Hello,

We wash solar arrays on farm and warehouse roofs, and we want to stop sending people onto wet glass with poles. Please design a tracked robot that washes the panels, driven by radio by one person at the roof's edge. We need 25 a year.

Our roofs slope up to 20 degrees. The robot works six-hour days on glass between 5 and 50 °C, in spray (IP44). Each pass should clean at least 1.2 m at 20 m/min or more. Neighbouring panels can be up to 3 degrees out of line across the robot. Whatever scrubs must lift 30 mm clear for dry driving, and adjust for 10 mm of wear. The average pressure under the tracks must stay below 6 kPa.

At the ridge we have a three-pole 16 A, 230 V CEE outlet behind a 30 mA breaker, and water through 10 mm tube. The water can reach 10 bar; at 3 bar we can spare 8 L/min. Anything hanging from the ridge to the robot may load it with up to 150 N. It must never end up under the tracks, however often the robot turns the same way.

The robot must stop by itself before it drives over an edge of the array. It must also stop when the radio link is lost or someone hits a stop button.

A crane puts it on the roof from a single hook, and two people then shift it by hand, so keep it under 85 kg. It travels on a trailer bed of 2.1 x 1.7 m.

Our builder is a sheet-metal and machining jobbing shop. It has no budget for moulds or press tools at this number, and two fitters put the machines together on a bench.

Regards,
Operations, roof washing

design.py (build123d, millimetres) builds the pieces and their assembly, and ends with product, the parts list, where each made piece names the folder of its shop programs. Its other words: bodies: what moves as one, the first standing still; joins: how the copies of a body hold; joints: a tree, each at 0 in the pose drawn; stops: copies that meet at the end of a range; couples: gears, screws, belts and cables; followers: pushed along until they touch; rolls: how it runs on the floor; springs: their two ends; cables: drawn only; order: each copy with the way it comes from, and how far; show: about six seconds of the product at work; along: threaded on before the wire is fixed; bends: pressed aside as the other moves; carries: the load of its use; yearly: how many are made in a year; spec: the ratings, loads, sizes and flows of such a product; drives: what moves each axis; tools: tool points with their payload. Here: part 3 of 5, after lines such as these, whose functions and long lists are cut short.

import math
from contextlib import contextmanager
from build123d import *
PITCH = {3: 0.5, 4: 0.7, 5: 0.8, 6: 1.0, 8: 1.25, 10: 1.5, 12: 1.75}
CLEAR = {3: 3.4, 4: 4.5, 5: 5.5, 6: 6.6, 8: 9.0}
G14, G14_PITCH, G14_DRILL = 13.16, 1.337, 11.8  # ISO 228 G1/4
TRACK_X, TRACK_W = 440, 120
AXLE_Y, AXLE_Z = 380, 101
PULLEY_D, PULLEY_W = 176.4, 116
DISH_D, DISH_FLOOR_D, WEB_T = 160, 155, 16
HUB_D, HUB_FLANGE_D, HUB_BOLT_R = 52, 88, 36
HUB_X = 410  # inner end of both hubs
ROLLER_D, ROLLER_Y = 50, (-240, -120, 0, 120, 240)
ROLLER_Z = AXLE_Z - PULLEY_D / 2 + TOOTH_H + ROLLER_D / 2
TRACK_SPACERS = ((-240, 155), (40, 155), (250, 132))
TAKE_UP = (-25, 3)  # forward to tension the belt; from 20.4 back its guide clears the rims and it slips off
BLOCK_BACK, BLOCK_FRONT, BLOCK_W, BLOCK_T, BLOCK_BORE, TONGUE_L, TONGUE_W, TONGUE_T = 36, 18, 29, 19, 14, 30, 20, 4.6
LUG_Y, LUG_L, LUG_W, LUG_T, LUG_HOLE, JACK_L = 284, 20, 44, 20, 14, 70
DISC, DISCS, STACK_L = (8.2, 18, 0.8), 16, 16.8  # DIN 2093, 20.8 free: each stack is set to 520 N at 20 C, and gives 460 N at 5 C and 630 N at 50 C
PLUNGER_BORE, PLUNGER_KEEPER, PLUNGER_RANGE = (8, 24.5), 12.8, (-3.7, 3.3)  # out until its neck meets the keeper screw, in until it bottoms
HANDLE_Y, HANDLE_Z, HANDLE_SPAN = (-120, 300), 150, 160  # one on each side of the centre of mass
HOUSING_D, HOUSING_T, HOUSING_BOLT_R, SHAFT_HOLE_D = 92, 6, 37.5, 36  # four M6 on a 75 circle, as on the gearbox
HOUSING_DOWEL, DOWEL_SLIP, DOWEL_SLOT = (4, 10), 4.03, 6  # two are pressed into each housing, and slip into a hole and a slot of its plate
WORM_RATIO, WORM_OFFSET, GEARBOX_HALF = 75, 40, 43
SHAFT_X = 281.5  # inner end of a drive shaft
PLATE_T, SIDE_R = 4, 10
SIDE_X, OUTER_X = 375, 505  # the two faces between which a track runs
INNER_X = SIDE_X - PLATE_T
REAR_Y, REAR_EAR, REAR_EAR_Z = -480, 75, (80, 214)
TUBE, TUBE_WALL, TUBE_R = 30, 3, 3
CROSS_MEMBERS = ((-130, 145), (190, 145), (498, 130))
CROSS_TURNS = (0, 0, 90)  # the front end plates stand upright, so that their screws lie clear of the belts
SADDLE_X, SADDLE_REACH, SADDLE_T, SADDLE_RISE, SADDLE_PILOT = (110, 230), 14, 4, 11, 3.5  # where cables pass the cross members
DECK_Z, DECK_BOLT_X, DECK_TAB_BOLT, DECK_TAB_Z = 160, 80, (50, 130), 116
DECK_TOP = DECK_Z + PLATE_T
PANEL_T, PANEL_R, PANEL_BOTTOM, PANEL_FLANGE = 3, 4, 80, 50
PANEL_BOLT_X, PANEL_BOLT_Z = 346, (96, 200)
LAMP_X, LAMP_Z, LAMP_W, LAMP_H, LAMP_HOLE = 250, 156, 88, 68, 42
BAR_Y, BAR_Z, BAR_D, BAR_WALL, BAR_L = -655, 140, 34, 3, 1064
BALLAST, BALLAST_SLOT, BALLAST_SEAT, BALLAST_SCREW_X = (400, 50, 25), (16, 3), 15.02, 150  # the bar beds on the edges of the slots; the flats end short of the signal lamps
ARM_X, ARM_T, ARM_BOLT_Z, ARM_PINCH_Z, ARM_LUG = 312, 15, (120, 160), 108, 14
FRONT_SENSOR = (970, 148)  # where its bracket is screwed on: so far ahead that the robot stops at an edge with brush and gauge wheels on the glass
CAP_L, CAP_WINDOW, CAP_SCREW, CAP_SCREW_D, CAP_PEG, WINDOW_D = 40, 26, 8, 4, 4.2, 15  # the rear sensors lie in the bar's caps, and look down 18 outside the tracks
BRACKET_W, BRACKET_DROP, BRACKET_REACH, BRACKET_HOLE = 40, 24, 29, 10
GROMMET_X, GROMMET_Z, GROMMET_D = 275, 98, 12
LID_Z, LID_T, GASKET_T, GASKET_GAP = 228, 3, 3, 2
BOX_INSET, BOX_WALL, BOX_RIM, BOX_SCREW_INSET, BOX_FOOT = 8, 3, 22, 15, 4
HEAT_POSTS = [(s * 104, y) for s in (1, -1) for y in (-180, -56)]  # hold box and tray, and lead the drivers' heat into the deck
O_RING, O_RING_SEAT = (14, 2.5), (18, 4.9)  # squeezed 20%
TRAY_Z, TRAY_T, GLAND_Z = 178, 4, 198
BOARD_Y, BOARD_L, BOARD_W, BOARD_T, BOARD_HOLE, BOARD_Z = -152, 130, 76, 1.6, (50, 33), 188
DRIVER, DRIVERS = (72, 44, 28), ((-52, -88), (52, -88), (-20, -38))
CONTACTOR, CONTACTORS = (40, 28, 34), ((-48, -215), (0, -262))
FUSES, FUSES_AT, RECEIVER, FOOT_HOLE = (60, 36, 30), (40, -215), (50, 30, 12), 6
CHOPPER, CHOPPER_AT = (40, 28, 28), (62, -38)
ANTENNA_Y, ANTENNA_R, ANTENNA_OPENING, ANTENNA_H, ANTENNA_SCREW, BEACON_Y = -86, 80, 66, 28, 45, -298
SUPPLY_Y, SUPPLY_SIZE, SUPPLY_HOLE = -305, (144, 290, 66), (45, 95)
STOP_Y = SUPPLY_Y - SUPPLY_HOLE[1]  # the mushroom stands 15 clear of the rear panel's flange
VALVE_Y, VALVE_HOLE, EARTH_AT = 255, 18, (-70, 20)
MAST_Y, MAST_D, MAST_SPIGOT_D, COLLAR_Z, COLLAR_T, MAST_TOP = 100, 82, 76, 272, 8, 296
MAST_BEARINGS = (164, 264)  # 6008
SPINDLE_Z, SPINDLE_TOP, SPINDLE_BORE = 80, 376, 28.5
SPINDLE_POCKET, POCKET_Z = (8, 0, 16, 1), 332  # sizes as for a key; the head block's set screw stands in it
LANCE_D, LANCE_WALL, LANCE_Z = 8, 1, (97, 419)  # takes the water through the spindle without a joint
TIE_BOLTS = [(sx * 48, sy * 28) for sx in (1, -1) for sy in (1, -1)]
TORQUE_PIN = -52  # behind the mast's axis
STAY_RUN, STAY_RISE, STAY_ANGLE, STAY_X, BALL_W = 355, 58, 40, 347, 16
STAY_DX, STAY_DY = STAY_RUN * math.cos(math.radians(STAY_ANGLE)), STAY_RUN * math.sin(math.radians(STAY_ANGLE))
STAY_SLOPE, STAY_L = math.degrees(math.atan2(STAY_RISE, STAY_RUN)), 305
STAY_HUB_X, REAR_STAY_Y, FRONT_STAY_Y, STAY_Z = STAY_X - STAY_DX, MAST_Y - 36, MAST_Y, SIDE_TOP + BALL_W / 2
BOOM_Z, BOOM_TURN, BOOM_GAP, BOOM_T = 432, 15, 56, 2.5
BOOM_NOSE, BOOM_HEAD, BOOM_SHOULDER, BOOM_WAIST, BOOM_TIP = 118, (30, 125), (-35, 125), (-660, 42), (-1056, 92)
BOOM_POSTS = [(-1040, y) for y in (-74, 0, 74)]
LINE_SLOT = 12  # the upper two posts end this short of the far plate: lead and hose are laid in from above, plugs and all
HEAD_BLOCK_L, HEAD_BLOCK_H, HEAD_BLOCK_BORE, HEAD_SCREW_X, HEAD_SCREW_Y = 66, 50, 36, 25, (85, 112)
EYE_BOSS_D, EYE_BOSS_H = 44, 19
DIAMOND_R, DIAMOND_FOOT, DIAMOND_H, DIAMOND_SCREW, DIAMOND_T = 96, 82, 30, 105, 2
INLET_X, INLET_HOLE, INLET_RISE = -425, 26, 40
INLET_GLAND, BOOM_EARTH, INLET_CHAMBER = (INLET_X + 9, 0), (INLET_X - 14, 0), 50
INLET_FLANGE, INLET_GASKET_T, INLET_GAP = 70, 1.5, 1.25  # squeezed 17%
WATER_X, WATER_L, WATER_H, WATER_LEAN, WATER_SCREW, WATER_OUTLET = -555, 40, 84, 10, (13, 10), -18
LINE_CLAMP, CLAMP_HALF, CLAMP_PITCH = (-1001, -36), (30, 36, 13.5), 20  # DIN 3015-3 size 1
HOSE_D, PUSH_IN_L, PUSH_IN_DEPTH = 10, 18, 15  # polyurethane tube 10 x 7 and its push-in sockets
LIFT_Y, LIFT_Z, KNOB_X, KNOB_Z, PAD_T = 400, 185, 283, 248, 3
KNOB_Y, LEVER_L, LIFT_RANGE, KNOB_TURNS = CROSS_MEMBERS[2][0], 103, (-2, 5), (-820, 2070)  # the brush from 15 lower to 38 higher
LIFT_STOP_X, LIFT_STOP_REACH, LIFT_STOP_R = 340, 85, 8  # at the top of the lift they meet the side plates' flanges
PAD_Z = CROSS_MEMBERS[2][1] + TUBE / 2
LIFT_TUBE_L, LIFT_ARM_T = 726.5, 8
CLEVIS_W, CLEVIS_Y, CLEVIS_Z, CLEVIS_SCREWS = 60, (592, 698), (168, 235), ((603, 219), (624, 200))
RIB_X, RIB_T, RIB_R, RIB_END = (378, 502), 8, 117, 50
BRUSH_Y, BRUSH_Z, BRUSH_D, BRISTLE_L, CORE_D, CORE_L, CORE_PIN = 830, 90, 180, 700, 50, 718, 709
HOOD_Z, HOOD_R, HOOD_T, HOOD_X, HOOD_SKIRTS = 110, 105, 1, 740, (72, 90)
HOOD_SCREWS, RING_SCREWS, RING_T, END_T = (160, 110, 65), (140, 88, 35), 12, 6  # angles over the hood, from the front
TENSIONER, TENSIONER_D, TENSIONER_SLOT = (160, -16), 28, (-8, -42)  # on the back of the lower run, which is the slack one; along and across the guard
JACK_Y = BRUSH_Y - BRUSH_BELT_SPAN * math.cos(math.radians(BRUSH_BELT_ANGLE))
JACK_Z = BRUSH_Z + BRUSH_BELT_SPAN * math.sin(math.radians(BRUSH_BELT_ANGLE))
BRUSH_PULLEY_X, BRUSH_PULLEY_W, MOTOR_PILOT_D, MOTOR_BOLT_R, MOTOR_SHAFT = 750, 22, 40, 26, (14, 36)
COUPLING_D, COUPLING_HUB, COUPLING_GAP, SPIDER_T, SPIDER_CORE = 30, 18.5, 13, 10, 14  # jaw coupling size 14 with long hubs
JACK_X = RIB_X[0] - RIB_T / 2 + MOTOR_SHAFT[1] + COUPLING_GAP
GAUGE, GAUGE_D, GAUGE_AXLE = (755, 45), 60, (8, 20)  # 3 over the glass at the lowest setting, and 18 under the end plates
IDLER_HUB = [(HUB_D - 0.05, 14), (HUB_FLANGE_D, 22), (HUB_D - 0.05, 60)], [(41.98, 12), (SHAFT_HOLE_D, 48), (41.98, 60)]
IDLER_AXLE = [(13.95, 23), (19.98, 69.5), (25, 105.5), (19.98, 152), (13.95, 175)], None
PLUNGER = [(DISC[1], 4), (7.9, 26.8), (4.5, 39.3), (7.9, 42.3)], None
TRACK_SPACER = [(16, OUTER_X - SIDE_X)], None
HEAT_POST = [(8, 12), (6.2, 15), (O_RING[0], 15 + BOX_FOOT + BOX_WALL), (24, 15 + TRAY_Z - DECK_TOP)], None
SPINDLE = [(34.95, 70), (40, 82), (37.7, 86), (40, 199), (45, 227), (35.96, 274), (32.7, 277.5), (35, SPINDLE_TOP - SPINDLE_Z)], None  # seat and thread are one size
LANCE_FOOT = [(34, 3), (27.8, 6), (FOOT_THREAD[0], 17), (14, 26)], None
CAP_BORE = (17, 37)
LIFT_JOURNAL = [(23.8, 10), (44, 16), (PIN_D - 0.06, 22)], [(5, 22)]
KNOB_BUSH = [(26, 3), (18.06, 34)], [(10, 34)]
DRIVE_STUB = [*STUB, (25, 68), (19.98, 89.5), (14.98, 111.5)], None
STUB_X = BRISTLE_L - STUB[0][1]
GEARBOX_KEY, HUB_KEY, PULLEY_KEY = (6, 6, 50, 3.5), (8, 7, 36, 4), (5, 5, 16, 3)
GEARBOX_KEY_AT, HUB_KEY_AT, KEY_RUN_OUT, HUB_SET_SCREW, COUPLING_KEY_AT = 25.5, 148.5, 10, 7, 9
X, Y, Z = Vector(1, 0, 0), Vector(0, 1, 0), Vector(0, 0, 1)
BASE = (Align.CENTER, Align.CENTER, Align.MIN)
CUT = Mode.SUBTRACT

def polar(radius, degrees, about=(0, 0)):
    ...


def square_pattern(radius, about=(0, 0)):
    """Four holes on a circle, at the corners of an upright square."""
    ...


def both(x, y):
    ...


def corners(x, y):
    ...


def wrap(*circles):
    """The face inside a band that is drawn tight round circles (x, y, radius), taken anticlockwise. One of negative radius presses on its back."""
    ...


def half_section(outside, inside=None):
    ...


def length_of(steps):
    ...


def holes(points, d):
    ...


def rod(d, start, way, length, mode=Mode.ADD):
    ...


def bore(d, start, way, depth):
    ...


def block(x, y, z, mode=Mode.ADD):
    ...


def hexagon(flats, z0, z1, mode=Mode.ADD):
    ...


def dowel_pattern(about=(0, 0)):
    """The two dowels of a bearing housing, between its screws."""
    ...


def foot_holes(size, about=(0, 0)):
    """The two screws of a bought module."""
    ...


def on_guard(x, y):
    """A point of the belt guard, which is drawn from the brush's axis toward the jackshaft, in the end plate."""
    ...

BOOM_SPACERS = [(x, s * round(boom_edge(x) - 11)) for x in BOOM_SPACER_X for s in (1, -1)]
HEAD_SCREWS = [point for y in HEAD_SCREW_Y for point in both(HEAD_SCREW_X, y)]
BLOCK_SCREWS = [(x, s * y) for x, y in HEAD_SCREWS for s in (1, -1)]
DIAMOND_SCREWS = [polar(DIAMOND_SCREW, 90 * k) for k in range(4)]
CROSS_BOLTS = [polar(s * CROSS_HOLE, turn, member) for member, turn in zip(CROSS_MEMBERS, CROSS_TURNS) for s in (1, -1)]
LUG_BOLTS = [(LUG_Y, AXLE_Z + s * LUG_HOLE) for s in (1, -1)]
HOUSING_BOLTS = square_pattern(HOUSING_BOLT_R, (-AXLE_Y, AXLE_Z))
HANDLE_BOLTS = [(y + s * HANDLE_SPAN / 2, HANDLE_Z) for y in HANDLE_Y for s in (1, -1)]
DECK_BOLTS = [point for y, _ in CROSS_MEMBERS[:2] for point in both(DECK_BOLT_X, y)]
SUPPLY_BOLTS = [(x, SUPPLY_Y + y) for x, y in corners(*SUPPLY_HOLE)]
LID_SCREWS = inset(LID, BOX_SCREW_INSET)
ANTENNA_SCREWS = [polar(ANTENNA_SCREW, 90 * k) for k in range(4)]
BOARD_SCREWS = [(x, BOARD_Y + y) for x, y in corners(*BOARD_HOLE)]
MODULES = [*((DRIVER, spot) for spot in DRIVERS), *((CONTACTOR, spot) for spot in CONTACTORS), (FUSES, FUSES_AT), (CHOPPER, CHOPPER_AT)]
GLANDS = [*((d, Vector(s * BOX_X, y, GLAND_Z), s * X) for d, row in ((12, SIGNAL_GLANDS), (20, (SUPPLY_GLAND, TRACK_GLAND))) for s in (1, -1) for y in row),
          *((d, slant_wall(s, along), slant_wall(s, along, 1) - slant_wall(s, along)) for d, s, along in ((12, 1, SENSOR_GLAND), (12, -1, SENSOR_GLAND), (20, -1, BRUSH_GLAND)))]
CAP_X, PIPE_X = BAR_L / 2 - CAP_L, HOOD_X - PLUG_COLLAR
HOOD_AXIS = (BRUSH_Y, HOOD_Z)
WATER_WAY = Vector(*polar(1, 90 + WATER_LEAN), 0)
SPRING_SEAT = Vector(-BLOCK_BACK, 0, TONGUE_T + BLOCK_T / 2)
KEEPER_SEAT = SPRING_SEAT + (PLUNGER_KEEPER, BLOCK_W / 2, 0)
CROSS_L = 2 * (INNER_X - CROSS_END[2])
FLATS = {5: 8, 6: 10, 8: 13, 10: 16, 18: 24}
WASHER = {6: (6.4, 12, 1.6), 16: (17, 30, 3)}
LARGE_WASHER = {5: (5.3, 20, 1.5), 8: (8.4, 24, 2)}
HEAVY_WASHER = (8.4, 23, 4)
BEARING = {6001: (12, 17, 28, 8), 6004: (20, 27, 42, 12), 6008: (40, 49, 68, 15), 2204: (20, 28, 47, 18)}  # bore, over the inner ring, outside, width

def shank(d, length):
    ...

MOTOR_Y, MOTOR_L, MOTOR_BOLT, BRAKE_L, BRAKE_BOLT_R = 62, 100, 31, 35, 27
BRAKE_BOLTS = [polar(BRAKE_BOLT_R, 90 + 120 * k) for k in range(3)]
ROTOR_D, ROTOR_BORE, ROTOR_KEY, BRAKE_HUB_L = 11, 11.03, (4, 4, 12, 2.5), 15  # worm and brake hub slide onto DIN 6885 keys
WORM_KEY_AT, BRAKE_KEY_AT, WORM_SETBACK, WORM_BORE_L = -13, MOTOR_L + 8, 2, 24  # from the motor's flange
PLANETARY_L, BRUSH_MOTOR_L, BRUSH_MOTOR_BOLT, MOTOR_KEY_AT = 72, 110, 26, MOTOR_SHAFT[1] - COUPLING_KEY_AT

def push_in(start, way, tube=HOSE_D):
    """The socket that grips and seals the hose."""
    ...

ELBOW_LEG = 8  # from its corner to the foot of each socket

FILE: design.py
def torque_tab(z):
    extrude(Plane.XY.offset(z) * wrap((0, 0, 16), (0, TORQUE_PIN, 13)), amount=3, dir=Z)
    bore(TRACK_SPACER[0][0][0] + 1, (0, TORQUE_PIN, z), Z, 3)


def make_union_body():
    """Drawn from the underside of the lance's foot."""
    with BuildPart() as part:
        rod(36, (0, 0, -6), -Z, 36)
        torque_tab(-19)
        push_in((0, 17, -32), Y)
        bore(14.1, (0, 0, -6), -Z, 31)
        bore(26.1, (0, 0, -10), -Z, 8.1)
        bore(6.5, (0, 0, -32), Y, 35)
    return part.part


def make_union_rotor():
    with BuildPart() as part:
        rod(G14, (0, 0, 0), Z, 8)
        hexagon(17, -5.9, 0)
        rod(14, (0, 0, 0), -Z, 27)
        rod(26, (0, 0, -10.05), -Z, 8)
        bore(6.5, (0, 0, -27), Z, 35)
    return part.part


def make_valve():
    with BuildPart() as part:
        block((-28, 28), (-15, 15), (0, 26))
        rod(34, (0, 0, 26), Z, 38)
        block((-12, 12), (-36, 0), (34, 58))
        for s in (1, -1):
            push_in((s * 28, 0, 16), s * X)
            bore(5, (s * VALVE_HOLE, 0, 0), Z, 10)
        bore(6.5, (-46, 0, 16), X, 92)
    return part.part


# ---------------------------------------------------------------- bought electrics

def make_slip_ring_stator():
    """Drawn from the spindle's lower end"""
    with BuildPart() as part:
        rod(80, (0, 0, 12), Z, 26)
        torque_tab(35)
        bore(50.1, (0, 0, 12), Z, 26)
    return part.part


def make_slip_ring_rotor():
    with BuildPart() as part:
        rod(50, (0, 0, 2), Z, 37)
        rod(54, (0, 0, 2), Z, 9.95)
        rod(60, (0, 0, 38.05), Z, 0.95)
        bore(35, (0, 0, 2), Z, 37)
        bore(4, (0, 0, 7), X, 30)
    return part.part


def make_inlet():
    """Angled CEE appliance inlet: its flange lies on Z = 0 and its mouth faces -X."""
    with BuildPart() as part:
        with BuildSketch():
            RectangleRounded(INLET_FLANGE, INLET_FLANGE, 7)
        extrude(amount=12)
        with BuildSketch(Plane.XY.offset(12)):
            with Locations((20, 0)):
                RectangleRounded(52, 78, 16)
        extrude(amount=2 * INLET_RISE - 16)
        fillet(part.edges().group_by(Axis.Z)[-1], 10)
        block((-48, 10), (32, 45), (16, 68))
        bore(67, (-6, 0, INLET_RISE + 6), -X, 60)
        bore(44, (-6, 0, INLET_RISE + 6), X, 34)
        bore(INLET_CHAMBER, (0, 0, 0), Z, 10)
        for x, y in corners(INLET_HOLE, INLET_HOLE):
            bore(4, (x, y, 0), Z, 9)
    return part.part


def make_connector():
    with BuildPart() as part:
        revolve(half_section([(22, -33), (22, 0), (31, 0), (31, 40), (33, 42), (33, 56), (31, 60), (25, 120), (12, 120), (12, 134)]), Axis.Z)
        bore(10, (0, 0, 134), -Z, 40)
    return part.part

def make_connector_nut():
    with BuildPart() as part:
        revolve(half_section([(21, 0), (21, 26), (17, 38), (10, 42)], [(12, 0), (12, 15), (5, 15), (5, 42)]), Axis.Z)
        with PolarLocations(22, 8):
            Cylinder(2.5, 40, align=BASE, mode=CUT)
    return part.part


SOCKET_ENDS, SENSOR_PLUG_L, MOTOR_PLUG_L, PLUG_THREAD_L = (-22, 24), 46, 28, 8  # the plugs at the brush head's joint


def make_sensor_socket():
    """M12 socket, moulded onto its lead; a saddle's tie grips it at Z = 0."""
    tail, mouth = SOCKET_ENDS
    with BuildPart() as part:
        revolve(half_section([(4, tail), (6.5, tail + 10), (6.5, mouth - 15), (7.25, mouth - 15), (7.25, mouth)]), Axis.Z)
        bore(12, (0, 0, mouth), -Z, PLUG_THREAD_L + 1)
    return part.part


def make_sensor_plug():
    """M12 plug with screw terminals, fitted once the sensor's lead is through the ribs."""
    with BuildPart() as part:
        revolve(half_section([*shank(12, PLUG_THREAD_L), (7.5, 0), (7.5, 10), (10, 12), (10, 34), (7, 36), (7, SENSOR_PLUG_L)]), Axis.Z)
    return part.part


def make_motor_plug():
    with BuildPart() as part:
        revolve(half_section([(12, -PLUG_THREAD_L), (12, 6), (10.5, 7), (10.5, MOTOR_PLUG_L - 6), (8, MOTOR_PLUG_L)]), Axis.Z)
        bore(20, (0, 0, 0), -Z, PLUG_THREAD_L)
    return part.part


def make_supply():
    """It hangs under Z = 0, with fins along its belly"""
    width, length, height = SUPPLY_SIZE
    with BuildPart() as part:
        block((-width / 2, width / 2), (-length / 2, length / 2), (-height, 0))
        with Locations((0, 0, -height)), GridLocations(16, 0, 8, 1):
            Box(10, length, 8, align=BASE, mode=CUT)
        for x, y in corners(*SUPPLY_HOLE):
            bore(5, (x, y, 0), -Z, 12)
    return part.part


def make_module(size, screw=4):
    """A boxed unit on two feet, with a terminal ledge along each side"""
    length, width, height = size
    with BuildPart() as part:
        with BuildSketch():
            RectangleRounded(length + 4 * FOOT_HOLE, width, 3)
            holes(foot_holes(size), CLEAR[screw])
        extrude(amount=3)
        block((-length / 2, length / 2), (-width / 2, width / 2), (3, 0.75 * height))
        block((-length / 2, length / 2), (6 - width / 2, width / 2 - 6), (3, height))
    return part.part


def make_stop_box():
    with BuildPart() as part:
        with BuildSketch():
            SlotCenterToCenter(2 * SUPPLY_HOLE[0], 20)
            holes(both(SUPPLY_HOLE[0], 0), CLEAR[5])
        extrude(amount=4)
        with BuildSketch():
            RectangleRounded(56, 56, 6)
        extrude(amount=42)
        bore(22.1, (0, 0, 42), -Z, 12)
    return part.part


def make_stop_button():
    with BuildPart() as part:
        revolve(half_section([(11, 30), (11, 56), (18, 56), (18, 75), (15, 80), (8, 82)]), Axis.Z)
    return part.part


def make_beacon():
    with BuildPart() as part:
        revolve(half_section([(8, -12), (8, 0), (15, 0), (15, 16), (13, 23), (8, 28), (3, 29)]), Axis.Z)
    return part.part


def make_lamp():
    """Its lens fills the panel's window from the inside."""
    with BuildPart() as part:
        with BuildSketch():
            RectangleRounded(LAMP_W, LAMP_H, 8)
        extrude(amount=PANEL_T + 1)
        with BuildSketch():
            RectangleRounded(LAMP_W + 8, 2 * LAMP_HOLE + 12, 8)
        extrude(amount=-14)
        for y in (LAMP_HOLE, -LAMP_HOLE):
            bore(4, (0, y, 0), -Z, 9)
    return part.part


def make_sensor():
    """M18 barrel with its upper nut on Z = 0; it looks along -Z."""
    with BuildPart() as part:
        revolve(half_section([(9, -20), (9, 30), (7.5, 32), (7.5, 44)]), Axis.Z)
        hexagon(FLATS[18], 0, 4)
    return part.part


def make_angled_sensor():
    """Drawn in its cap; the head looks along +X."""
    with BuildPart() as part:
        revolve(half_section([(6, -32), (6, -20), (9, -20), (9, 16), (8.3, 16), (8.3, CAP_BORE[1] - 1)]), Axis.Z)
        block((6, 9), (-9, 9), (CAP_WINDOW - 8, CAP_BORE[1]), CUT)
    return part.part


# ---------------------------------------------------------------- where each copy stands, what it moves with, and the order of assembly
# Fastening screws in metal that have no lock nut go in with medium thread-locker.
# Serrated screws bite through the coat, and go dry into bare threads: they carry the earth across their joint.

places, standards = {}, {}
bodies = {"chassis": []}
order, joins, joints, couples, stops, drives, springs, followers = [], [], [], [], [], [], [], []
benches = [order]
STANDARD = {"Cap screw": "ISO4762", "Button screw": "ISO7380", "Black screw": "ISO7380", "Hex bolt": "ISO4017", "Set screw": "ISO4026", "Tapping screw": "TAPPING",
            "Lock nut": "ISO7040", "Nut": "ISO4032", "Thin nut": "ISO4035", "Washer": "ISO7089"}
SIDES = {"left": -1, "right": 1}


def at(point, up=Z, along=None):
    """A place: the piece's origin, its Z and its X, which points forward where Z lies across the robot."""
    up = Vector(up)
    return Plane(origin=point, z_dir=up, x_dir=along or (Y if abs(up.X) > 0.9 else (X - up * up.X))).location


def listed(way):
    return [round(v, 6) for v in way]


def up_of(spot):
    return Plane(spot).z_dir


def stand(piece, spot, body="chassis"):
    places.setdefault(piece, []).append(spot)
    name = f"{piece}-{len(places[piece])}"
    bodies.setdefault(body, []).append(name)
    return name


def step(names, way, travel, **how):
    if "path" in how:
        how["path"] = [listed(move) for move in how["path"]]
    benches[-1].append({"put": list(names), **(how or {"from": listed(way), "travel": travel})})


def put(piece, spot, body="chassis", way=None, travel=40, **how):
    """One copy, brought in along its own Z unless another way is given."""
    name = stand(piece, spot, body)
    step([name], way or up_of(spot), travel, **how)
    return name


def put_all(piece, spots, body="chassis", way=None, travel=40, **how):
    names = [stand(piece, spot, body) for spot in spots]
    step(names, way or up_of(spots[0]), travel, **how)
    return names


def put_unit(parts, spot, way=None, travel=40):
    """The parts of one bought unit, each with its body."""
    names = [stand(piece, spot, body) for piece, body in parts]
    step(names, way or up_of(spot), travel)
    return names


def fasten(kind, size, points, up, body="chassis", **how):
    """Standard screws, nuts or washers, all from one side."""
    if kind in STANDARD:
        standards[f"{kind} {size}"] = f"{STANDARD[kind]} {size}"
    return put_all(f"{kind} {size}", [at(point, up) for point in points], body, **{"travel": float(size.partition("x")[2] or 25) + 2, **how})


@contextmanager
def aside(name, way=None, travel=0, **how):
    """What is built on the bench first, and then brought in as one."""
    benches.append([])
    yield
    order.append({"group": name, "steps": benches.pop()})
    step([f"@{name}"], way, travel, **how)


def hinge(name, on, point, axis, moves=None, **more):
    joints.append({"name": name, "type": "hinge", "on": on, "moves": moves or name, "at": list(point), "axis": listed(axis), **more})


def bearing(size, spot, inner_body, outer_body, way):
    return put_unit([(f"Inner ring {size}", inner_body), (f"Outer ring {size}", outer_body)], spot, way, 45)


def housed_bearing(name, point, up, shaft_body, body):
    """A bearing in its flange housing, which two dowels locate on the plate."""
    piece, size = ("Jackshaft housing", 2204) if shaft_body == "jackshaft" else ("Bearing housing", 6004)
    spot = at(point, up)
    with aside(name, up, 40):
        housing = put(piece, spot, body)
        _, outer = bearing(size, spot, shaft_body, body, -up)
        dowels = put_all("Dowel 4x10", [spot * Pos(x, y, HOUSING_T - HOUSING_DOWEL[1]) for x, y in dowel_pattern()], body, -up, 12)
    joins.extend([pressed, housing, "press"] for pressed in (outer, *dowels))


def across(x, points):
    """Points of a plate that stands along the robot."""
    return [(x, y, z) for y, z in points]


def level(z, points):
    return [(x, y, z) for x, y in points]


NUT_TURNS = 2160  # frees the knob over its whole range


def build_height_knob():
    """Its stud stands on the pad. The nut above locks it, and two nuts jammed together below end its way up."""
    bottom = LIFT_Z - TUBE / 2 - KNOB_BUSH[0][0][1]
    seat, stop = (KNOB_X, KNOB_Y, bottom + length_of(KNOB_BUSH)), bottom + KNOB_TURNS[0] / 360 * PITCH[10]
    bush = put("Knob bush", at((KNOB_X, KNOB_Y, bottom)), "lift", -Z)
    with aside("height knob", Z, 70):
        put("Height knob", at((KNOB_X, KNOB_Y, KNOB_Z)), "knob")
        fasten("Nut", "M10", [seat], Z, "knob nut", way=-Z, travel=70)
    jammed = [fasten("Thin nut", "M10", [(KNOB_X, KNOB_Y, stop - below)], -Z, "knob")[0] for below in (0, 5)]
    joints.append({"name": "height knob", "type": "screw", "on": "lift", "moves": "knob", "at": list(seat), "axis": listed(-Z), "pitch": PITCH[10],
                   "range": list(KNOB_TURNS), "after": {"knob nut": NUT_TURNS}})
    joints.append({"name": "knob nut", "type": "screw", "on": "knob", "moves": "knob nut", "at": list(seat), "axis": listed(Z), "pitch": PITCH[10], "range": [0, NUT_TURNS]})
    stops.append({"joint": "height knob", "at": KNOB_TURNS[0], "between": [jammed[0], bush]})
    return bush


def build_lift_frame():
    hinge("brush height", "chassis", (0, LIFT_Y, LIFT_Z), X, "lift", range=list(LIFT_RANGE))
    with aside("lift frame", -X, 60):
        tube = put("Lift tube", at((0, LIFT_Y, LIFT_Z)), "lift")
        welded = [put("Lift arm", at((s * (CLEVIS_W + LIFT_ARM_T) / 2 - LIFT_ARM_T / 2, 0, 0), X), "lift", s * X, 350) for s in (1, -1)]
        welded += [put("Lift stop", at((s * LIFT_STOP_X - LIFT_ARM_T / 2, LIFT_Y, LIFT_Z), X), "lift", s * X) for s in (1, -1)]
        welded += [put("Lift journal", at((s * (LIFT_TUBE_L / 2 - LIFT_JOURNAL[0][0][1]), LIFT_Y, LIFT_Z), s * X), "lift") for s in (1, -1)]
        lever = put("Lift lever", at((KNOB_X, LIFT_Y + TUBE / 2, LIFT_Z), Z, Y), "lift", Y)
        joins.extend([tube, piece, "weld"] for piece in [*welded, lever])  # TIG
        joins.append([build_height_knob(), lever, "press"])  # the load bears on its flange
    followers.append({"joint": "brush height", "between": ["Height knob-1", "Wear pad-1"], "toward": -1})
    stops.append({"joint": "brush height", "at": LIFT_RANGE[1], "between": ["Lift stop-1", "Right side plate-1"]})


def saddle_eye(member, x, face):
    """Where a cable passes over (1) or under (-1) a cross member."""
    y, z = CROSS_MEMBERS[member]
    return Vector(x, y, z + face * (TUBE / 2 + SADDLE_RISE))


SADDLES = [(0, -SADDLE_X[0], -1), (1, -SADDLE_X[1], 1), *((1, s * SADDLE_X[1], -1) for s in (1, -1))]


def saddle(foot, up, along, body="chassis"):
    name = put("Cable saddle", at(foot, up, along), body, travel=20)
    fasten("Tapping screw", "4.2x9.5", [foot + up * SADDLE_T], up, body)
    return name


def member_saddle(member, x, face):
    out = X * math.copysign(1, x)
    return saddle(saddle_eye(member, x, face) + out * SADDLE_REACH - Z * face * SADDLE_RISE, face * Z, out)


def sensor_socket(s):
    """On top of the front cross member, where a hand reaches it from above."""
    return saddle_eye(2, s * SADDLE_X[0], 1)


def build_frame():
    def side_plate(side, s):
        plate = put(f"{side} side plate", at((s * INNER_X, 0, 0), X))
        joins.append([put("Short bush", at((s * INNER_X, LIFT_Y, LIFT_Z), -s * X)), plate, "press"])

    side_plate("Right", 1)
    for k, ((y, z), turn) in enumerate(zip(CROSS_MEMBERS, CROSS_TURNS), 1):
        with aside(f"cross member {k}", -X, 40):
            tube = put("Cross tube", at((0, y, z)))
            joins.extend([tube, put("Cross end", at((s * CROSS_L / 2, y, z), s * X, Y.rotate(Axis.X, turn))), "weld"] for s in (1, -1))  # TIG
    joins.append([put("Wear pad", at((KNOB_X, KNOB_Y, PAD_Z))), tube, "glue"])
    fasten("Serrated screw", "M8x12", across(SIDE_X, CROSS_BOLTS), X)
    build_lift_frame()
    with aside("left side", -X, 60):
        side_plate("Left", -1)
    fasten("Serrated screw", "M8x12", across(-SIDE_X, CROSS_BOLTS), -X)
    for spot in SADDLES:
        member_saddle(*spot)
    for s in (1, -1):
        tie = member_saddle(2, s * SADDLE_X[0], 1)
        joins.append([put("Sensor socket", at(sensor_socket(s), Y), travel=30), tie, "tie"])


def pulley_on_hub(s, y, body):
    spot = at((s * (TRACK_X - PULLEY_W / 2), y, AXLE_Z), s * X)
    pulley = put("Pulley", spot, body, travel=160)
    bolts = square_pattern(HUB_BOLT_R, (y, AXLE_Z))
    fasten("Washer", "M6", across(s * (TRACK_X + WEB_T / 2), bolts), s * X, body)
    fasten("Cap screw", "M6x25", across(s * (TRACK_X + WEB_T / 2 + WASHER[6][2]), bolts), s * X, body)
    return pulley


JACK_TURNS = [round(360 * travel / PITCH[8]) for travel in (TAKE_UP[0] + PLUNGER_RANGE[0], TAKE_UP[1])]
PLUNGER_Y = AXLE_Y - BLOCK_BACK - STACK_L - PLUNGER[0][0][1]


def jack(side, where, x, up):
    """The lug at face x, and the screw with its lock nut that pushes the idler's block forward through its springs."""
    name = f"{side} {where} jack"
    head, nut = Vector(x + up.X * LUG_T / 2, PLUNGER_Y - JACK_L, AXLE_Z), f"{name} nut"
    with aside(name, up, 30):
        put("Jack lug", at((x, LUG_Y, AXLE_Z), up))
        with aside(f"{name} screw", -Y, 56):
            bolt, = fasten("Hex bolt", f"M8x{JACK_L}", [head], -Y, name)
            fasten("Thin nut", "M8", [(head.X, LUG_Y - LUG_L / 2, AXLE_Z)], -Y, nut, way=Y, travel=60)
    fasten("Button screw", "M6x16", across(x - up.X * PLATE_T, LUG_BOLTS), -up)
    screw = {"type": "screw", "at": list(head), "pitch": PITCH[8]}
    joints.append({"name": name, "on": "chassis", "moves": name, "axis": listed(Y), "range": JACK_TURNS, "after": {nut: JACK_TURNS[1], f"{side} take-up": TAKE_UP[1]}, **screw})
    joints.append({"name": nut, "on": name, "moves": nut, "axis": listed(-Y), "range": [0, JACK_TURNS[1]], **screw})
    return bolt


def sprung_block(side, where, x, up):
    """An axle block with its disc springs, which take up what sun and frost do to pulleys and frame. Gives it, its plunger and its outer face."""
    take_up, name, spot = f"{side} take-up", f"{side} {where} plunger", at((x, AXLE_Y, AXLE_Z), up)
    seat = (spot * Pos(SPRING_SEAT)).position
    with aside(f"{side} {where} block", up, 40):
        holder = put("Axle block", spot, take_up)
        with aside(name, -Y, 30):
            plunger = put("Plunger", at((seat.X, PLUNGER_Y, AXLE_Z), Y), name)
            stack = put("Disc stack", at(seat - Y * STACK_L, Y), take_up)
        keeper, = fasten("Button screw", "M4x12", [(spot * Pos(KEEPER_SEAT)).position], Plane(spot).y_dir, take_up)
    joints.append({"name": name, "type": "slide", "on": take_up, "moves": name, "at": listed(seat), "axis": listed(Y), "range": list(PLUNGER_RANGE)})
    stops.extend({"joint": name, "at": end, "between": [plunger, met]} for end, met in zip(PLUNGER_RANGE, (keeper, holder)))
    springs.append({"copy": stack, "from": [name, listed(seat - Y * STACK_L)], "to": [take_up, listed(seat)]})
    followers.append({"joint": name, "between": [plunger, bodies[f"{side} {where} jack"][0]], "toward": -1})
    return holder, plunger, spot.position + up * (TONGUE_T + BLOCK_T)


def build_gearmotor(side, s):
    centre = Vector(s * (INNER_X - GEARBOX_HALF), -AXLE_Y, AXLE_Z)
    drive, rotor = f"{side} drive", f"{side} rotor"
    flange = centre + (0, MOTOR_Y, WORM_OFFSET)
    tail = at(flange + Y * MOTOR_L, Y, -s * X)
    with aside(f"{side} gearmotor", -s * X, 30):
        case, worm = stand("Gearbox", at(centre)), stand("Worm", at(flange - Y * WORM_SETBACK, -Y, -s * X), rotor)
        wheel = stand("Worm wheel", at(centre - s * X * (GEARBOX_HALF + 3), s * X), drive)
        step([case, worm, wheel], Z, 40)
        with aside(f"{side} motor", Y, 40):
            motor = put_unit([("Track motor", "chassis"), ("Track rotor", rotor)], at(flange, Y, -s * X))
            for middle in (WORM_KEY_AT, BRAKE_KEY_AT):
                put("Key 4x4x12", at(flange + Y * middle - s * X * (ROTOR_D / 2 - ROTOR_KEY[3]), -s * X), rotor, travel=8)
        fasten("Cap screw", "M5x16", [flange + (x, 8, z) for x, z in corners(MOTOR_BOLT, MOTOR_BOLT)], Y)
        put_unit([("Brake", "chassis"), ("Brake disc", rotor)], tail)
        fasten("Cap screw", "M4x40", [(tail * Pos(x, y, BRAKE_L)).position for x, y in BRAKE_BOLTS], Y)
    hinge(rotor, "chassis", flange, Y)
    couples.append({"follows": rotor, "drive": drive, "ratio": WORM_RATIO, "between": [worm, wheel], "unit": True})
    # 200 W at 3000 rpm is 0.64 N m; through 75:1 at 55% that is 26 N m and 40 rpm
    drives.append({"joint": drive, "by": motor, "rated": 26, "peak": 40, "speed": 240, "brake": True})


def end_screw(face, up, body):
    put("Heavy washer M8", at(face, up), body)
    fasten("Button screw", "M8x20", [face + up * HEAVY_WASHER[2]], up, body)


def build_track(side, s):
    out = s * X
    drive, idler, take_up = f"{side} drive", f"{side} idler", f"{side} take-up"
    hinge(drive, "chassis", (s * TRACK_X, -AXLE_Y, AXLE_Z), -X)
    inner_jack = jack(side, "inner", s * INNER_X, -out)

    rollers = {}
    for k, y in enumerate(ROLLER_Y, 1):
        body = f"{side} roller {k}"
        with aside(body, out, 140):
            rollers[body] = put("Roller", at((s * (TRACK_X - PULLEY_W / 2), y, ROLLER_Z), out), body)
            put("Roller axle", at((s * SIDE_X, y, ROLLER_Z), out), travel=130)
            for end in (1, -1):
                _, outer = bearing(6001, at((s * TRACK_X + end * (PULLEY_W / 2 - BEARING[6001][3]), y, ROLLER_Z), end * X), "chassis", body, end * X)
                joins.append([outer, rollers[body], "press"])
                put("Roller spacer", at((s * TRACK_X + end * PULLEY_W / 2, y, ROLLER_Z), end * X), travel=10)
        fasten("Button screw", "M6x16", [(s * INNER_X, y, ROLLER_Z)], -out)
        hinge(body, "chassis", (s * TRACK_X, y, ROLLER_Z), -X)
    put_all("Track spacer", [at(point, out) for point in across(s * SIDE_X, TRACK_SPACERS)])
    fasten("Serrated screw", "M8x20", across(s * INNER_X, TRACK_SPACERS), -out, travel=80)

    # The gearbox's own bearings carry the shaft's inner end; the outer plate is hung on the other end before it is screwed down.
    build_gearmotor(side, s)
    fasten("Button screw", "M6x16", across(s * SIDE_X, HOUSING_BOLTS), out)
    shaft_end = Vector(s * SHAFT_X, -AXLE_Y, AXLE_Z)
    with aside(f"{side} drive shaft", out, 130):
        put("Drive shaft", at(shaft_end, out), drive)
        put("Key 8x7x36", at(shaft_end + out * HUB_KEY_AT + Y * (12.5 - HUB_KEY[3]), Y), drive)
        put("Drive hub", at((s * HUB_X, -AXLE_Y, AXLE_Z), out), drive, travel=120)
        fasten("Set screw", "M6x6", [(s * (HUB_X + HUB_SET_SCREW), 12.5 - HUB_KEY[3] + HUB_KEY[1] + 6 - AXLE_Y, AXLE_Z)], Y, drive)
        drive_pulley = pulley_on_hub(s, -AXLE_Y, drive)
    put("Key 6x6x50", at(shaft_end + out * GEARBOX_KEY_AT + Y * (10 - GEARBOX_KEY[3]), Y), drive, -out, 55)
    end_screw(shaft_end, -out, drive)

    between = (OUTER_X - SIDE_X) / 2 - 0.1  # from the track's middle to each block's tongue
    inner_block, inner_plunger, face = sprung_block(side, "inner", s * (TRACK_X - between), -out)
    with aside(idler, out, 150):
        hub = put("Idler hub", at((s * HUB_X, AXLE_Y, AXLE_Z), out), idler)
        put("Idler axle", at((s * (TRACK_X - length_of(IDLER_AXLE) / 2), AXLE_Y, AXLE_Z), out), take_up, travel=130)
        for end in (1, -1):
            _, outer = bearing(6004, at((s * TRACK_X + end * (length_of(IDLER_HUB) / 2 - BEARING[6004][3]), AXLE_Y, AXLE_Z), end * X), take_up, idler, end * X)
            joins.append([outer, hub, "press"])
            put("Idler spacer", at((s * TRACK_X + end * length_of(IDLER_HUB) / 2, AXLE_Y, AXLE_Z), end * X), take_up, travel=60)
        idler_pulley = pulley_on_hub(s, AXLE_Y, idler)
    end_screw(face, -out, take_up)

    # The endless belt, its tread already bonded on, is slipped over the slackened pulleys, and both travel round them
    belt = put("Track belt", at((s * TRACK_X - TRACK_W / 2, 0, AXLE_Z), X), in_place="wound")
    tread = put("Tread", at((s * TRACK_X, 0, AXLE_Z), X), in_place="wound")
    joins.append([tread, belt, "glue"])

    face_x = s * (OUTER_X + PLATE_T)
    with aside(f"{side} outer plate", out, 60):
        put("Outer plate", at((s * (OUTER_X + PLATE_T / 2) - PLATE_T / 2, 0, 0), X))
        housed_bearing(f"{side} outer bearing", (face_x, -AXLE_Y, AXLE_Z), out, drive, "chassis")
        fasten("Cap screw", "M6x20", across(face_x + s * HOUSING_T, HOUSING_BOLTS), out)
        fasten("Lock nut", "M6", across(s * OUTER_X, HOUSING_BOLTS), -out)
        jack(side, "outer", face_x, out)
        for y, bolts in zip(HANDLE_Y, (HANDLE_BOLTS[:2], HANDLE_BOLTS[2:])):
            put("Handle", at((face_x, y, HANDLE_Z), out))
            fasten("Serrated screw", "M6x16", across(s * OUTER_X, bolts), -out)
    end_screw(Vector(face_x + s * BEARING[6004][3], -AXLE_Y, AXLE_Z), out, drive)
    fasten("Serrated screw", "M8x20", across(face_x, TRACK_SPACERS), out)
    fasten("Button screw", "M6x16", [(face_x, y, ROLLER_Z) for y in ROLLER_Y], out)
    end_screw(sprung_block(side, "outer", s * (TRACK_X + between), out)[2], out, take_up)

    backed_off = {f"{side} {where} jack": JACK_TURNS[0] for where in ("inner", "outer")}
    joints.append({"name": take_up, "type": "slide", "on": "chassis", "moves": take_up, "at": [s * TRACK_X, AXLE_Y, AXLE_Z], "axis": listed(Y),
                   "range": list(TAKE_UP), "after": backed_off, "holds_by": [inner_jack, inner_plunger]})
    stops.extend({"joint": take_up, "at": end, "between": [inner_block, f"{side.title()} side plate-1"]} for end in TAKE_UP)
    hinge(idler, take_up, (s * TRACK_X, AXLE_Y, AXLE_Z), -X)
    couples.append({"follows": idler, "drive": drive, "between": [idler_pulley, drive_pulley], "belt": belt})
    couples.extend({"follows": body, "drive": drive, "between": [roller, drive_pulley], "belt": belt} for body, roller in rollers.items())
    return drive, drive_pulley


def front_sensor(s):
    """A bracket on the outer rib's nose, and the sensor that looks down from it; gives the sensor's top."""
    point, up = Vector(s * (RIB_X[1] + RIB_T / 2), *FRONT_SENSOR), s * X
    spot = at(point, up, s * Y)
    put("Sensor bracket", spot, "head")
    fasten("Button screw", "M5x10", [(spot * Pos(x, y, PANEL_T)).position for x, y in both(BRACKET_HOLE, 0)], up, "head")
    seat = point + up * BRACKET_REACH - Z * BRACKET_DROP
    put("Front edge sensor", at(seat + Z * PANEL_T, Z, Y), "head")
    put("Sensor nut", at(seat, -Z, Y), "head", travel=20)
    return seat + Z * (PANEL_T + 44)


def rear_sensor(side, s):
    """It is locked in its cap with its head over the window; the end of one screw pegs the cap in the bar. Gives the sensor's tail."""
    mouth = Vector(s * CAP_X, BAR_Y, BAR_Z)
    with aside(f"{side} rear sensor", s * X, 80):
        put("Bar cap", at(mouth, s * X, -Z))
        put("Rear edge sensor", at(mouth, s * X, -Z), way=-s * X)
        put("Sensor nut", at(mouth, -s * X), travel=35)
    fasten("Button screw", "M4x6", [mouth + s * X * CAP_SCREW - Z * (BAR_D / 2)], -Z)
    put("Grommet", at((s * GROMMET_X, BAR_Y + BAR_D / 2, BAR_Z), Y), travel=10)
    return mouth - s * X * 32


def build_deck():
    with aside("deck", Z, 80):
        put("Deck", at((0, 0, DECK_Z)))
        put("Power supply", at((0, SUPPLY_Y, DECK_Z)), way=-Z, travel=80)
        put_unit([("Stop box", "chassis"), ("Stop button", "chassis")], at((0, STOP_Y, DECK_TOP)))
        fasten("Button screw", "M5x16", level(DECK_TOP + 4, SUPPLY_BOLTS[2:]), Z)
        fasten("Button screw", "M5x12", level(DECK_TOP, SUPPLY_BOLTS[:2]), Z)
        put("Water valve", at((0, VALVE_Y, DECK_TOP)))
        fasten("Button screw", "M5x12", level(DECK_Z, both(VALVE_HOLE, VALVE_Y)), -Z)
        fasten("Button screw", "M5x16", level(DECK_TOP, [EARTH_AT]), Z)  # earth stud, on metal that is masked from the coat
        fasten("Lock nut", "M5", level(DECK_Z, [EARTH_AT]), -Z)
        put("Track spacer", at((0, MAST_Y + TORQUE_PIN, DECK_Z), -Z))  # keeps slip ring and union from turning
        fasten("Button screw", "M8x20", [(0, MAST_Y + TORQUE_PIN, DECK_TOP)], Z)
    fasten("Serrated screw", "M6x16", level(DECK_TOP, DECK_BOLTS), Z)
    fasten("Serrated nut", "M6", level(DECK_Z - TUBE_WALL, DECK_BOLTS), -Z, travel=35)


def build_rear():
    skin = REAR_Y - PANEL_T
    upright = lambda y, points: [(x, y, z) for x, z in points]
    with aside("rear panel", -Y, 70):
        put("Rear panel", at((0, REAR_Y, 0), -Y))
        put_all("Signal lamp", [at(point, -Y) for point in upright(REAR_Y, both(LAMP_X, LAMP_Z))], way=Y)
        fasten("Black screw", "M4x10", upright(skin, [point for s in (1, -1) for point in both(LAMP_X, LAMP_Z + s * LAMP_HOLE)]), -Y)
        put_all("Grommet", [at(point, -Y) for point in upright(skin, both(GROMMET_X, GROMMET_Z))])
    bolts = [point for z in PANEL_BOLT_Z for point in both(PANEL_BOLT_X, z)]
    put_all("Large washer M8", [at(point, -Y) for point in upright(skin, bolts)])
    fasten("Button screw", "M8x20", upright(skin - LARGE_WASHER[8][2], bolts), -Y)
    fasten("Lock nut", "M8", upright(REAR_Y + PLATE_T, bolts), Y)
    fasten("Black screw", "M6x16", upright(skin, both(*DECK_TAB_BOLT)), -Y)
    fasten("Lock nut", "M6", upright(REAR_Y + PLATE_T, both(*DECK_TAB_BOLT)), Y, travel=12)
    arms = put_all("Bar arm", [at((s * ARM_X - ARM_T / 2, 0, 0), X) for s in (1, -1)], way=-Y)
    fasten("Hex bolt", "M8x20", upright(REAR_Y + PLATE_T, [point for z in ARM_BOLT_Z for point in both(ARM_X, z)]), Y)
    bar = put("Bar", at((0, BAR_Y, BAR_Z)), way=X, travel=BAR_L)
    fasten("Cap screw", "M6x25", [(s * ARM_X, BAR_Y - ARM_LUG, ARM_PINCH_Z) for s in (1, -1)], -Y)
    joins.extend([arm, bar, "clamp"] for arm in arms)
    for s in (1, -1):
        put("Ballast", at((0, BAR_Y, BAR_Z + s * BALLAST_SEAT), s * Z))
    fasten("Cap screw", "M8x100", level(BAR_Z + BALLAST_SEAT + BALLAST[2], both(BALLAST_SCREW_X, BAR_Y)), Z)
    fasten("Lock nut", "M8", level(BAR_Z - BALLAST_SEAT - BALLAST[2], both(BALLAST_SCREW_X, BAR_Y)), -Z)
    return {s: rear_sensor(side, s) for side, s in SIDES.items()}


BOOM_X_WAY = Vector(*polar(1, BOOM_TURN), 0)
BOOM_SIDE = BOOM_X_WAY.cross(Z)
BOOM = at((0, MAST_Y, BOOM_Z), BOOM_SIDE, BOOM_X_WAY)


def on_boom(x, y, z=0):
    return (BOOM * Pos(x, y, z)).position


def build_stay(name, low, high):
    rise, middle = (high - low).normalized(), (low + high) / 2
    with aside(name, Z, 30):
        put("Stay", at(middle - rise * (STAY_L / 2), rise))
        for end, ball, way, up in (("low", low, rise, Z), ("high", high, -rise, -Z)):
            with aside(f"{name} {end} end", -way, 20):
                put("Rod end", at(ball, up, Vector(way.X, way.Y, 0)))
                put("Thin nut M8", at(middle - way * (STAY_L / 2), -way, Z.cross(way)), way=way, travel=22)
    for ball in (low, high):
        on_collar = ball.Z > COLLAR_Z
        fasten("Button screw", "M8x25" if on_collar else "M8x35", [ball + Z * (BALL_W / 2)], Z)
        if not on_collar:
            fasten("Lock nut", "M8", [ball - Z * (BALL_W / 2 + PLATE_T)], -Z, path=[Z * -18, X * math.copysign(40, -ball.X if ball.Z > LIFT_Z else ball.X)])


UNION_Z = SPINDLE_Z - LANCE_FOOT[0][0][1]


def build_mast():
    axis = lambda z, up=Z, along=None: at((0, MAST_Y, z), up, along)
    with aside("mast", Z, 100):
        mast = put("Mast", axis(DECK_Z))
        upper = bearing(6008, axis(MAST_BEARINGS[1]), "boom", "chassis", Z)
        spindle = put("Spindle", axis(SPINDLE_Z, Z, -BOOM_X_WAY), "boom", travel=230)
        put("Mast sleeve", axis(MAST_BEARINGS[0] + BEARING[6008][3]), "boom", -Z, 190)
        lower = bearing(6008, axis(MAST_BEARINGS[0]), "boom", "chassis", -Z)
        put("Bearing nut M40", axis(MAST_BEARINGS[0], -Z), "boom", travel=90)
        joins.append([put("Mast seal", axis(MAST_TOP - 9), travel=90), mast, "press"])
        joins.append([put("Slot grommet", axis(SPINDLE_Z, Z, -BOOM_X_WAY), "boom", -BOOM_X_WAY, 12), spindle, "press"])
        with aside("lance", -Z, 345):
            foot = put("Lance foot", axis(UNION_Z), "boom")
            joins.append([put("Lance", axis(LANCE_Z[0], X, Z), "boom", Z, 10), foot, "weld"])  # TIG, and tested at 15 bar
    joins.extend([outer, mast, "press"] for _, outer in (upper, lower))
    for side, s in SIDES.items():
        build_stay(f"{side} front stay", Vector(s * STAY_HUB_X, FRONT_STAY_Y, STAY_Z - STAY_RISE), Vector(s * STAY_X, FRONT_STAY_Y + STAY_DY, STAY_Z))
    ties = [(x, MAST_Y + y) for x, y in TIE_BOLTS]
    put_all("Tie sleeve", [at(point) for point in level(DECK_TOP, ties)])
    put("Mast collar", axis(COLLAR_Z), travel=150)
    fasten("Cap screw", "M8x140", level(COLLAR_Z + COLLAR_T, ties), Z)
    fasten("Lock nut", "M8", level(DECK_Z, ties), -Z)
    step([stand("Slip ring stator", axis(SPINDLE_Z)), stand("Slip ring rotor", axis(SPINDLE_Z), "boom")], -Z, 100)
    fasten("Set screw", "M4x8", [(SPINDLE[0][0][0] / 2 + 8, MAST_Y, SPINDLE_Z + 7)], X, "boom")
    put_unit([("Union body", "chassis"), ("Union rotor", "boom")], axis(UNION_Z), -Z, 45)
    hinge("boom", "chassis", (0, MAST_Y, BOOM_Z), Z, holds_by="load")  # the hanging lines turn it
    for side, s in SIDES.items():
        build_stay(f"{side} rear stay", Vector(s * STAY_X, REAR_STAY_Y - STAY_DY, STAY_Z), Vector(s * STAY_HUB_X, REAR_STAY_Y, STAY_Z + STAY_RISE))

def build_control_box():
    top = TRAY_Z + TRAY_T
    with aside("control box", path=[Z * 20, -Y * 15, Z * 60]):
        box = put("Control box", at((0, 0, DECK_TOP)))
        seats = level(DECK_TOP + BOX_FOOT + BOX_WALL - O_RING_SEAT[1] + O_RING[1] / 2, HEAT_POSTS)
        joins.extend([ring, box, "press"] for ring in put_all("O-ring", [at(point) for point in seats], travel=20))  # squeezed between post and box
        put_all("Heat post", [at(point) for point in level(TRAY_Z - length_of(HEAT_POST), HEAT_POSTS)], travel=25)
        joins.extend([insert, box, "press"] for insert in put_all("Insert M4", [at(point) for point in level(LID_Z, LID_SCREWS)]))  # knurled and set in hot
        for d, seat, out in GLANDS:
            put(f"Gland M{d}", at(seat, out, Z), travel=12)
            put(f"Gland nut M{d}", at(seat - out * BOX_WALL, -out, Z), path=[out * -25, Z * 60])
        with aside("tray", Z, 60):
            tray = put("Tray", at((0, 0, TRAY_Z)))
            joins.extend([post, tray, "press"] for post in put_all("Standoff M3", [at(point) for point in level(TRAY_Z, BOARD_SCREWS)], way=-Z))
            put("Control board", at((0, BOARD_Y, BOARD_Z)))
            fasten("Cap screw", "M3x6", level(BOARD_Z + BOARD_T, BOARD_SCREWS), Z)
            for piece, spots in (("Motor driver", DRIVERS), ("Contactor", CONTACTORS), ("Fuse block", [FUSES_AT]), ("Brake chopper", [CHOPPER_AT])):
                put_all(piece, [at(point) for point in level(top, spots)])
            fasten("Button screw", "M4x8", level(top + 3, [point for size, spot in MODULES for point in foot_holes(size, spot)]), Z)
        fasten("Button screw", "M5x10", level(top, HEAT_POSTS), Z)
        put("Gasket", at((0, 0, LID_Z - GASKET_GAP)))
        with aside("lid", Z, 40):
            skin = LID_Z + LID_T
            put("Lid", at((0, 0, LID_Z)))
            put("Radio receiver", at((0, ANTENNA_Y, skin)))
            fasten("Cap screw", "M3x6", level(skin + 3, foot_holes(RECEIVER, (0, ANTENNA_Y))), Z)
            put("Antenna gasket", at((0, ANTENNA_Y, skin)))
            put("Antenna cover", at((0, ANTENNA_Y, skin + GASKET_GAP)))
            fasten("Tapping screw", "2.9x9.5", [(x, ANTENNA_Y + y, LID_Z) for x, y in ANTENNA_SCREWS], -Z)
            put("Beacon", at((0, BEACON_Y, skin)))
            put("Gland nut M16", at((0, BEACON_Y, LID_Z), -Z))
        fasten("Button screw", "M4x10", level(skin, LID_SCREWS), Z)
    fasten("Nut", "M8", level(DECK_Z, HEAT_POSTS), -Z)


ELBOW_Z, INLET_Z = LANCE_Z[1] + PUSH_IN_L - PUSH_IN_DEPTH + ELBOW_LEG, BOOM_GAP / 2 + BOOM_T + INLET_GAP


def build_boom():
    """Each piece is screwed to the far plate as it comes, so that none has to lie loose against it."""
    half, edge = BOOM_GAP / 2, BOOM_HEAD[1]
    flat = lambda x, y, z: BOOM * Pos(x, y, z)
    water = [(WATER_X + x, y) for x, y in both(*WATER_SCREW)]
    head, eye = ([(x, s * y) for x, y in HEAD_SCREWS] for s in (-1, 1))

    def screws(s, size, points, kind="Button screw", over=0):
        fasten(kind, size, [on_boom(x, y, s * (half + BOOM_T + over)) for x, y in points], s * BOOM_SIDE, "boom")

    def diamond(s, points):
        put("Diamond cover", at(on_boom(0, 0, s * (half + BOOM_T)), s * BOOM_SIDE, BOOM_X_WAY), "boom")
        put("Diamond bezel", at(on_boom(0, 0, s * (half + BOOM_T + DIAMOND_T)), s * BOOM_SIDE, BOOM_X_WAY), "boom")
        screws(s, "M5x12", points, over=2 * DIAMOND_T)

    put("Head block", at(on_boom(0, HEAD_BLOCK_H - edge), -Z, BOOM_X_WAY), "boom", Z, 120)
    fasten("Set screw", "M6x16", [on_boom(-HEAD_BLOCK_L / 2, POCKET_Z - BOOM_Z)], -BOOM_X_WAY, "boom")  # clocks the boom, and earths the spindle
    put("Bearing nut M35", at(on_boom(0, HEAD_BLOCK_H - edge)), "boom", travel=70)
    joins.append([put("Spindle cap", at((0, MAST_Y, SPINDLE_TOP), Z, -BOOM_X_WAY), "boom", travel=60), "Spindle-1", "press"])
    joins.append([put("Hose elbow", at((0, MAST_Y, ELBOW_Z), Z, -BOOM_X_WAY), "boom"), "Lance-1", "press"])  # its collet and O-ring grip the tube
    put("Boom plate", flat(0, 0, -half - BOOM_T), "boom", -BOOM_SIDE)
    screws(-1, "M6x14", head, "Serrated screw")
    with aside("eye block", BOOM_SIDE, 70):
        put("Eye block", at(on_boom(0, edge - HEAD_BLOCK_H), Z, BOOM_X_WAY), "boom")
        put("Eye bolt", at(on_boom(0, edge + EYE_BOSS_H), Z, BOOM_X_WAY), "boom")
    screws(-1, "M6x14", eye, "Serrated screw")
    diamond(-1, DIAMOND_SCREWS[1::2])
    for points, over in ((DIAMOND_SCREWS[::2], 2 * DIAMOND_T), (BOOM_SPACERS, 0)):
        for point in points:
            put("Boom spacer", flat(*point, -half), "boom")
            screws(-1, "M5x12", [point], over=over)
    put("Boom post", flat(*BOOM_POSTS[0], -half), "boom")
    screws(-1, "M8x16", BOOM_POSTS[:1])
    put("Bell mouth", BOOM, "boom", travel=60)
    jaw = CLAMP_HALF[2]
    fasten("Wing screw", "M6x50", [on_boom(*LINE_CLAMP, -half - BOOM_T)], -BOOM_SIDE, "boom")
    put("Line clamp", flat(*LINE_CLAMP, -jaw), "boom", travel=50)
    put("Line clamp", at(on_boom(*LINE_CLAMP, jaw), -BOOM_SIDE, BOOM_X_WAY), "boom", BOOM_SIDE)
    put("Clamp plate", flat(*LINE_CLAMP, jaw), "boom")
    lean = BOOM_X_WAY * WATER_WAY.X + Z * WATER_WAY.Y
    port = on_boom(WATER_X, WATER_H / 2)
    with aside("water block", BOOM_SIDE, 70):
        put("Water block", flat(WATER_X, 0, -half), "boom")
        nipple = put("Coupling nipple", at(port, lean), "boom")
        put("Strainer", at(on_boom(WATER_X, -WATER_H / 2), -Z, BOOM_X_WAY), "boom", travel=45)
        put("Hose fitting", at(on_boom(WATER_X + WATER_L / 2, WATER_OUTLET), BOOM_X_WAY, Z), "boom")
    screws(-1, "M5x12", water)
    with aside("near boom plate", BOOM_SIDE, 60):
        put("Boom plate", flat(0, 0, half), "boom")
        for point in BOOM_POSTS[1:]:
            put("Guide post", flat(*point, LINE_SLOT - half), "boom", -BOOM_SIDE)
            screws(1, "M8x16", [point])
        put("Gland M16", at(on_boom(*INLET_GLAND, half), -BOOM_SIDE, Z), "boom", travel=12)  # seals the terminal chamber, and anchors the lead
        put("Gland nut M16", at(on_boom(*INLET_GLAND, half + BOOM_T), BOOM_SIDE, Z), "boom", travel=12)
        screws(1, "M5x12", [BOOM_EARTH])  # earth stud, on metal that is masked from the coat
        fasten("Lock nut", "M5", [on_boom(*BOOM_EARTH, half)], -BOOM_SIDE, "boom")
        put("Inlet gasket", flat(INLET_X, 0, half + BOOM_T), "boom")
        inlet = put("Mains inlet", flat(INLET_X, 0, INLET_Z), "boom")
        fasten("Button screw", "M4x10", [on_boom(INLET_X + x, y, half) for x, y in corners(INLET_HOLE, INLET_HOLE)], -BOOM_SIDE, "boom")
    screws(1, "M6x14", BLOCK_SCREWS, "Serrated screw")
    screws(1, "M5x12", [*BOOM_SPACERS, *water])
    screws(1, "M8x16", BOOM_POSTS[:1])
    diamond(1, DIAMOND_SCREWS)
    joins.append([put("Hose coupling", at(port + lean * 36, lean), "boom"), nipple, "press"])  # it latches by a sprung sleeve
    mouth = on_boom(INLET_X - 6, 0, INLET_Z + INLET_RISE + 6)
    joins.append([put("Mains connector", at(mouth, -BOOM_X_WAY, Z), "boom"), inlet, "press"])  # it is plugged in and hooked by the inlet's catch
    put("Connector nut", at(mouth - BOOM_X_WAY * 120, -BOOM_X_WAY, Z), "boom")
    return port + lean * 94, lean


def hood_points(x, radius):
    return [(Vector(x, *polar(radius, angle, HOOD_AXIS)), Vector(0, *polar(1, angle))) for angle in HOOD_SCREWS]


def build_roller():
    """With the idle end plate off and the two pins out, both segments slide off the tube."""
    with aside("brush roller", -X, 40):
        tube = put("Brush tube", at((0, BRUSH_Y, BRUSH_Z)), "brush")
        stubs = {s: put(piece, at((s * STUB_X, BRUSH_Y, BRUSH_Z), s * X), "brush", travel=50) for piece, s in (("Idle stub", 1), ("Drive stub", -1))}
        for s, stub in stubs.items():
            put("Brush segment", at((0, BRUSH_Y, BRUSH_Z), s * X), "brush", travel=STUB_X + length_of(DRIVE_STUB) + 10)
            pin = put("Spring pin", at((s * CORE_PIN, BRUSH_Y - CORE_D / 2, BRUSH_Z), Y), "brush", travel=55)
            joins.extend([[stub, tube, "press"], [pin, stub, "press"]])


def gauge_wheel(s):
    """Where the head tilts or the glass rises, it touches before any metal does, and levels the head."""
    name, spot = f"{'right' if s > 0 else 'left'} gauge wheel", at((s * HOOD_X, *GAUGE), -s * X)
    put("Gauge wheel", spot, name)
    put("Shoulder screw", spot, "head")
    fasten("Thin nut", "M6", [(s * (HOOD_X + END_T), *GAUGE)], s * X, "head")
    hinge(name, "head", (s * (HOOD_X - GAUGE_AXLE[1] / 2), *GAUGE), -X)


def build_tensioner():
    """It is pushed along its slot into the belt, and clamped from inboard with the guard on or off. Gives the roller."""
    foot = Vector(-HOOD_X - END_T, *on_guard(*TENSIONER))
    _, roller = put_unit([("Tensioner hub", "head"), ("Tensioner roller", "tensioner")], at(foot, -X))
    put("Large washer M8", at(foot + X * END_T, X), "head")
    fasten("Button screw", "M8x20", [foot + X * (END_T + LARGE_WASHER[8][2])], X, "head")
    hinge("tensioner", "head", foot, X)
    return roller


BRUSH_SOCKET = Vector(RIB_T / 2 - RIB_X[0] + PLANETARY_L + BRUSH_MOTOR_L - 20, JACK_Y - 42, JACK_Z)


def coupling_key(x):
    put("Key 5x5x16", at((x, JACK_Y - MOTOR_SHAFT[0] / 2 + PULLEY_KEY[3], JACK_Z), -Y), "jackshaft", travel=8)


def build_jackshaft():
    """It swivels in the coupling's spider and in a self-aligning bearing, so the end plate may stand 3 off the gearbox's axis without bending it."""
    middle = Vector(COUPLING_GAP / 2 - JACK_X, JACK_Y, JACK_Z)
    hubs = [stand("Coupling hub", at(middle + s * X * (COUPLING_GAP / 2), s * X, -Y), "jackshaft") for s in (1, -1)]
    step([*hubs, stand("Coupling spider", at(middle, X), "jackshaft")], -X, 25)
    with aside("jackshaft", -X, 100):
        put("Jackshaft", at((-JACK_X, JACK_Y, JACK_Z), -X, -Y), "jackshaft")
        coupling_key(-JACK_X - COUPLING_KEY_AT)
    fasten("Set screw", "M4x6", [middle + s * X * (COUPLING_GAP / 2 + COUPLING_KEY_AT) - Y * (COUPLING_D / 2) for s in (1, -1)], -Y, "jackshaft")
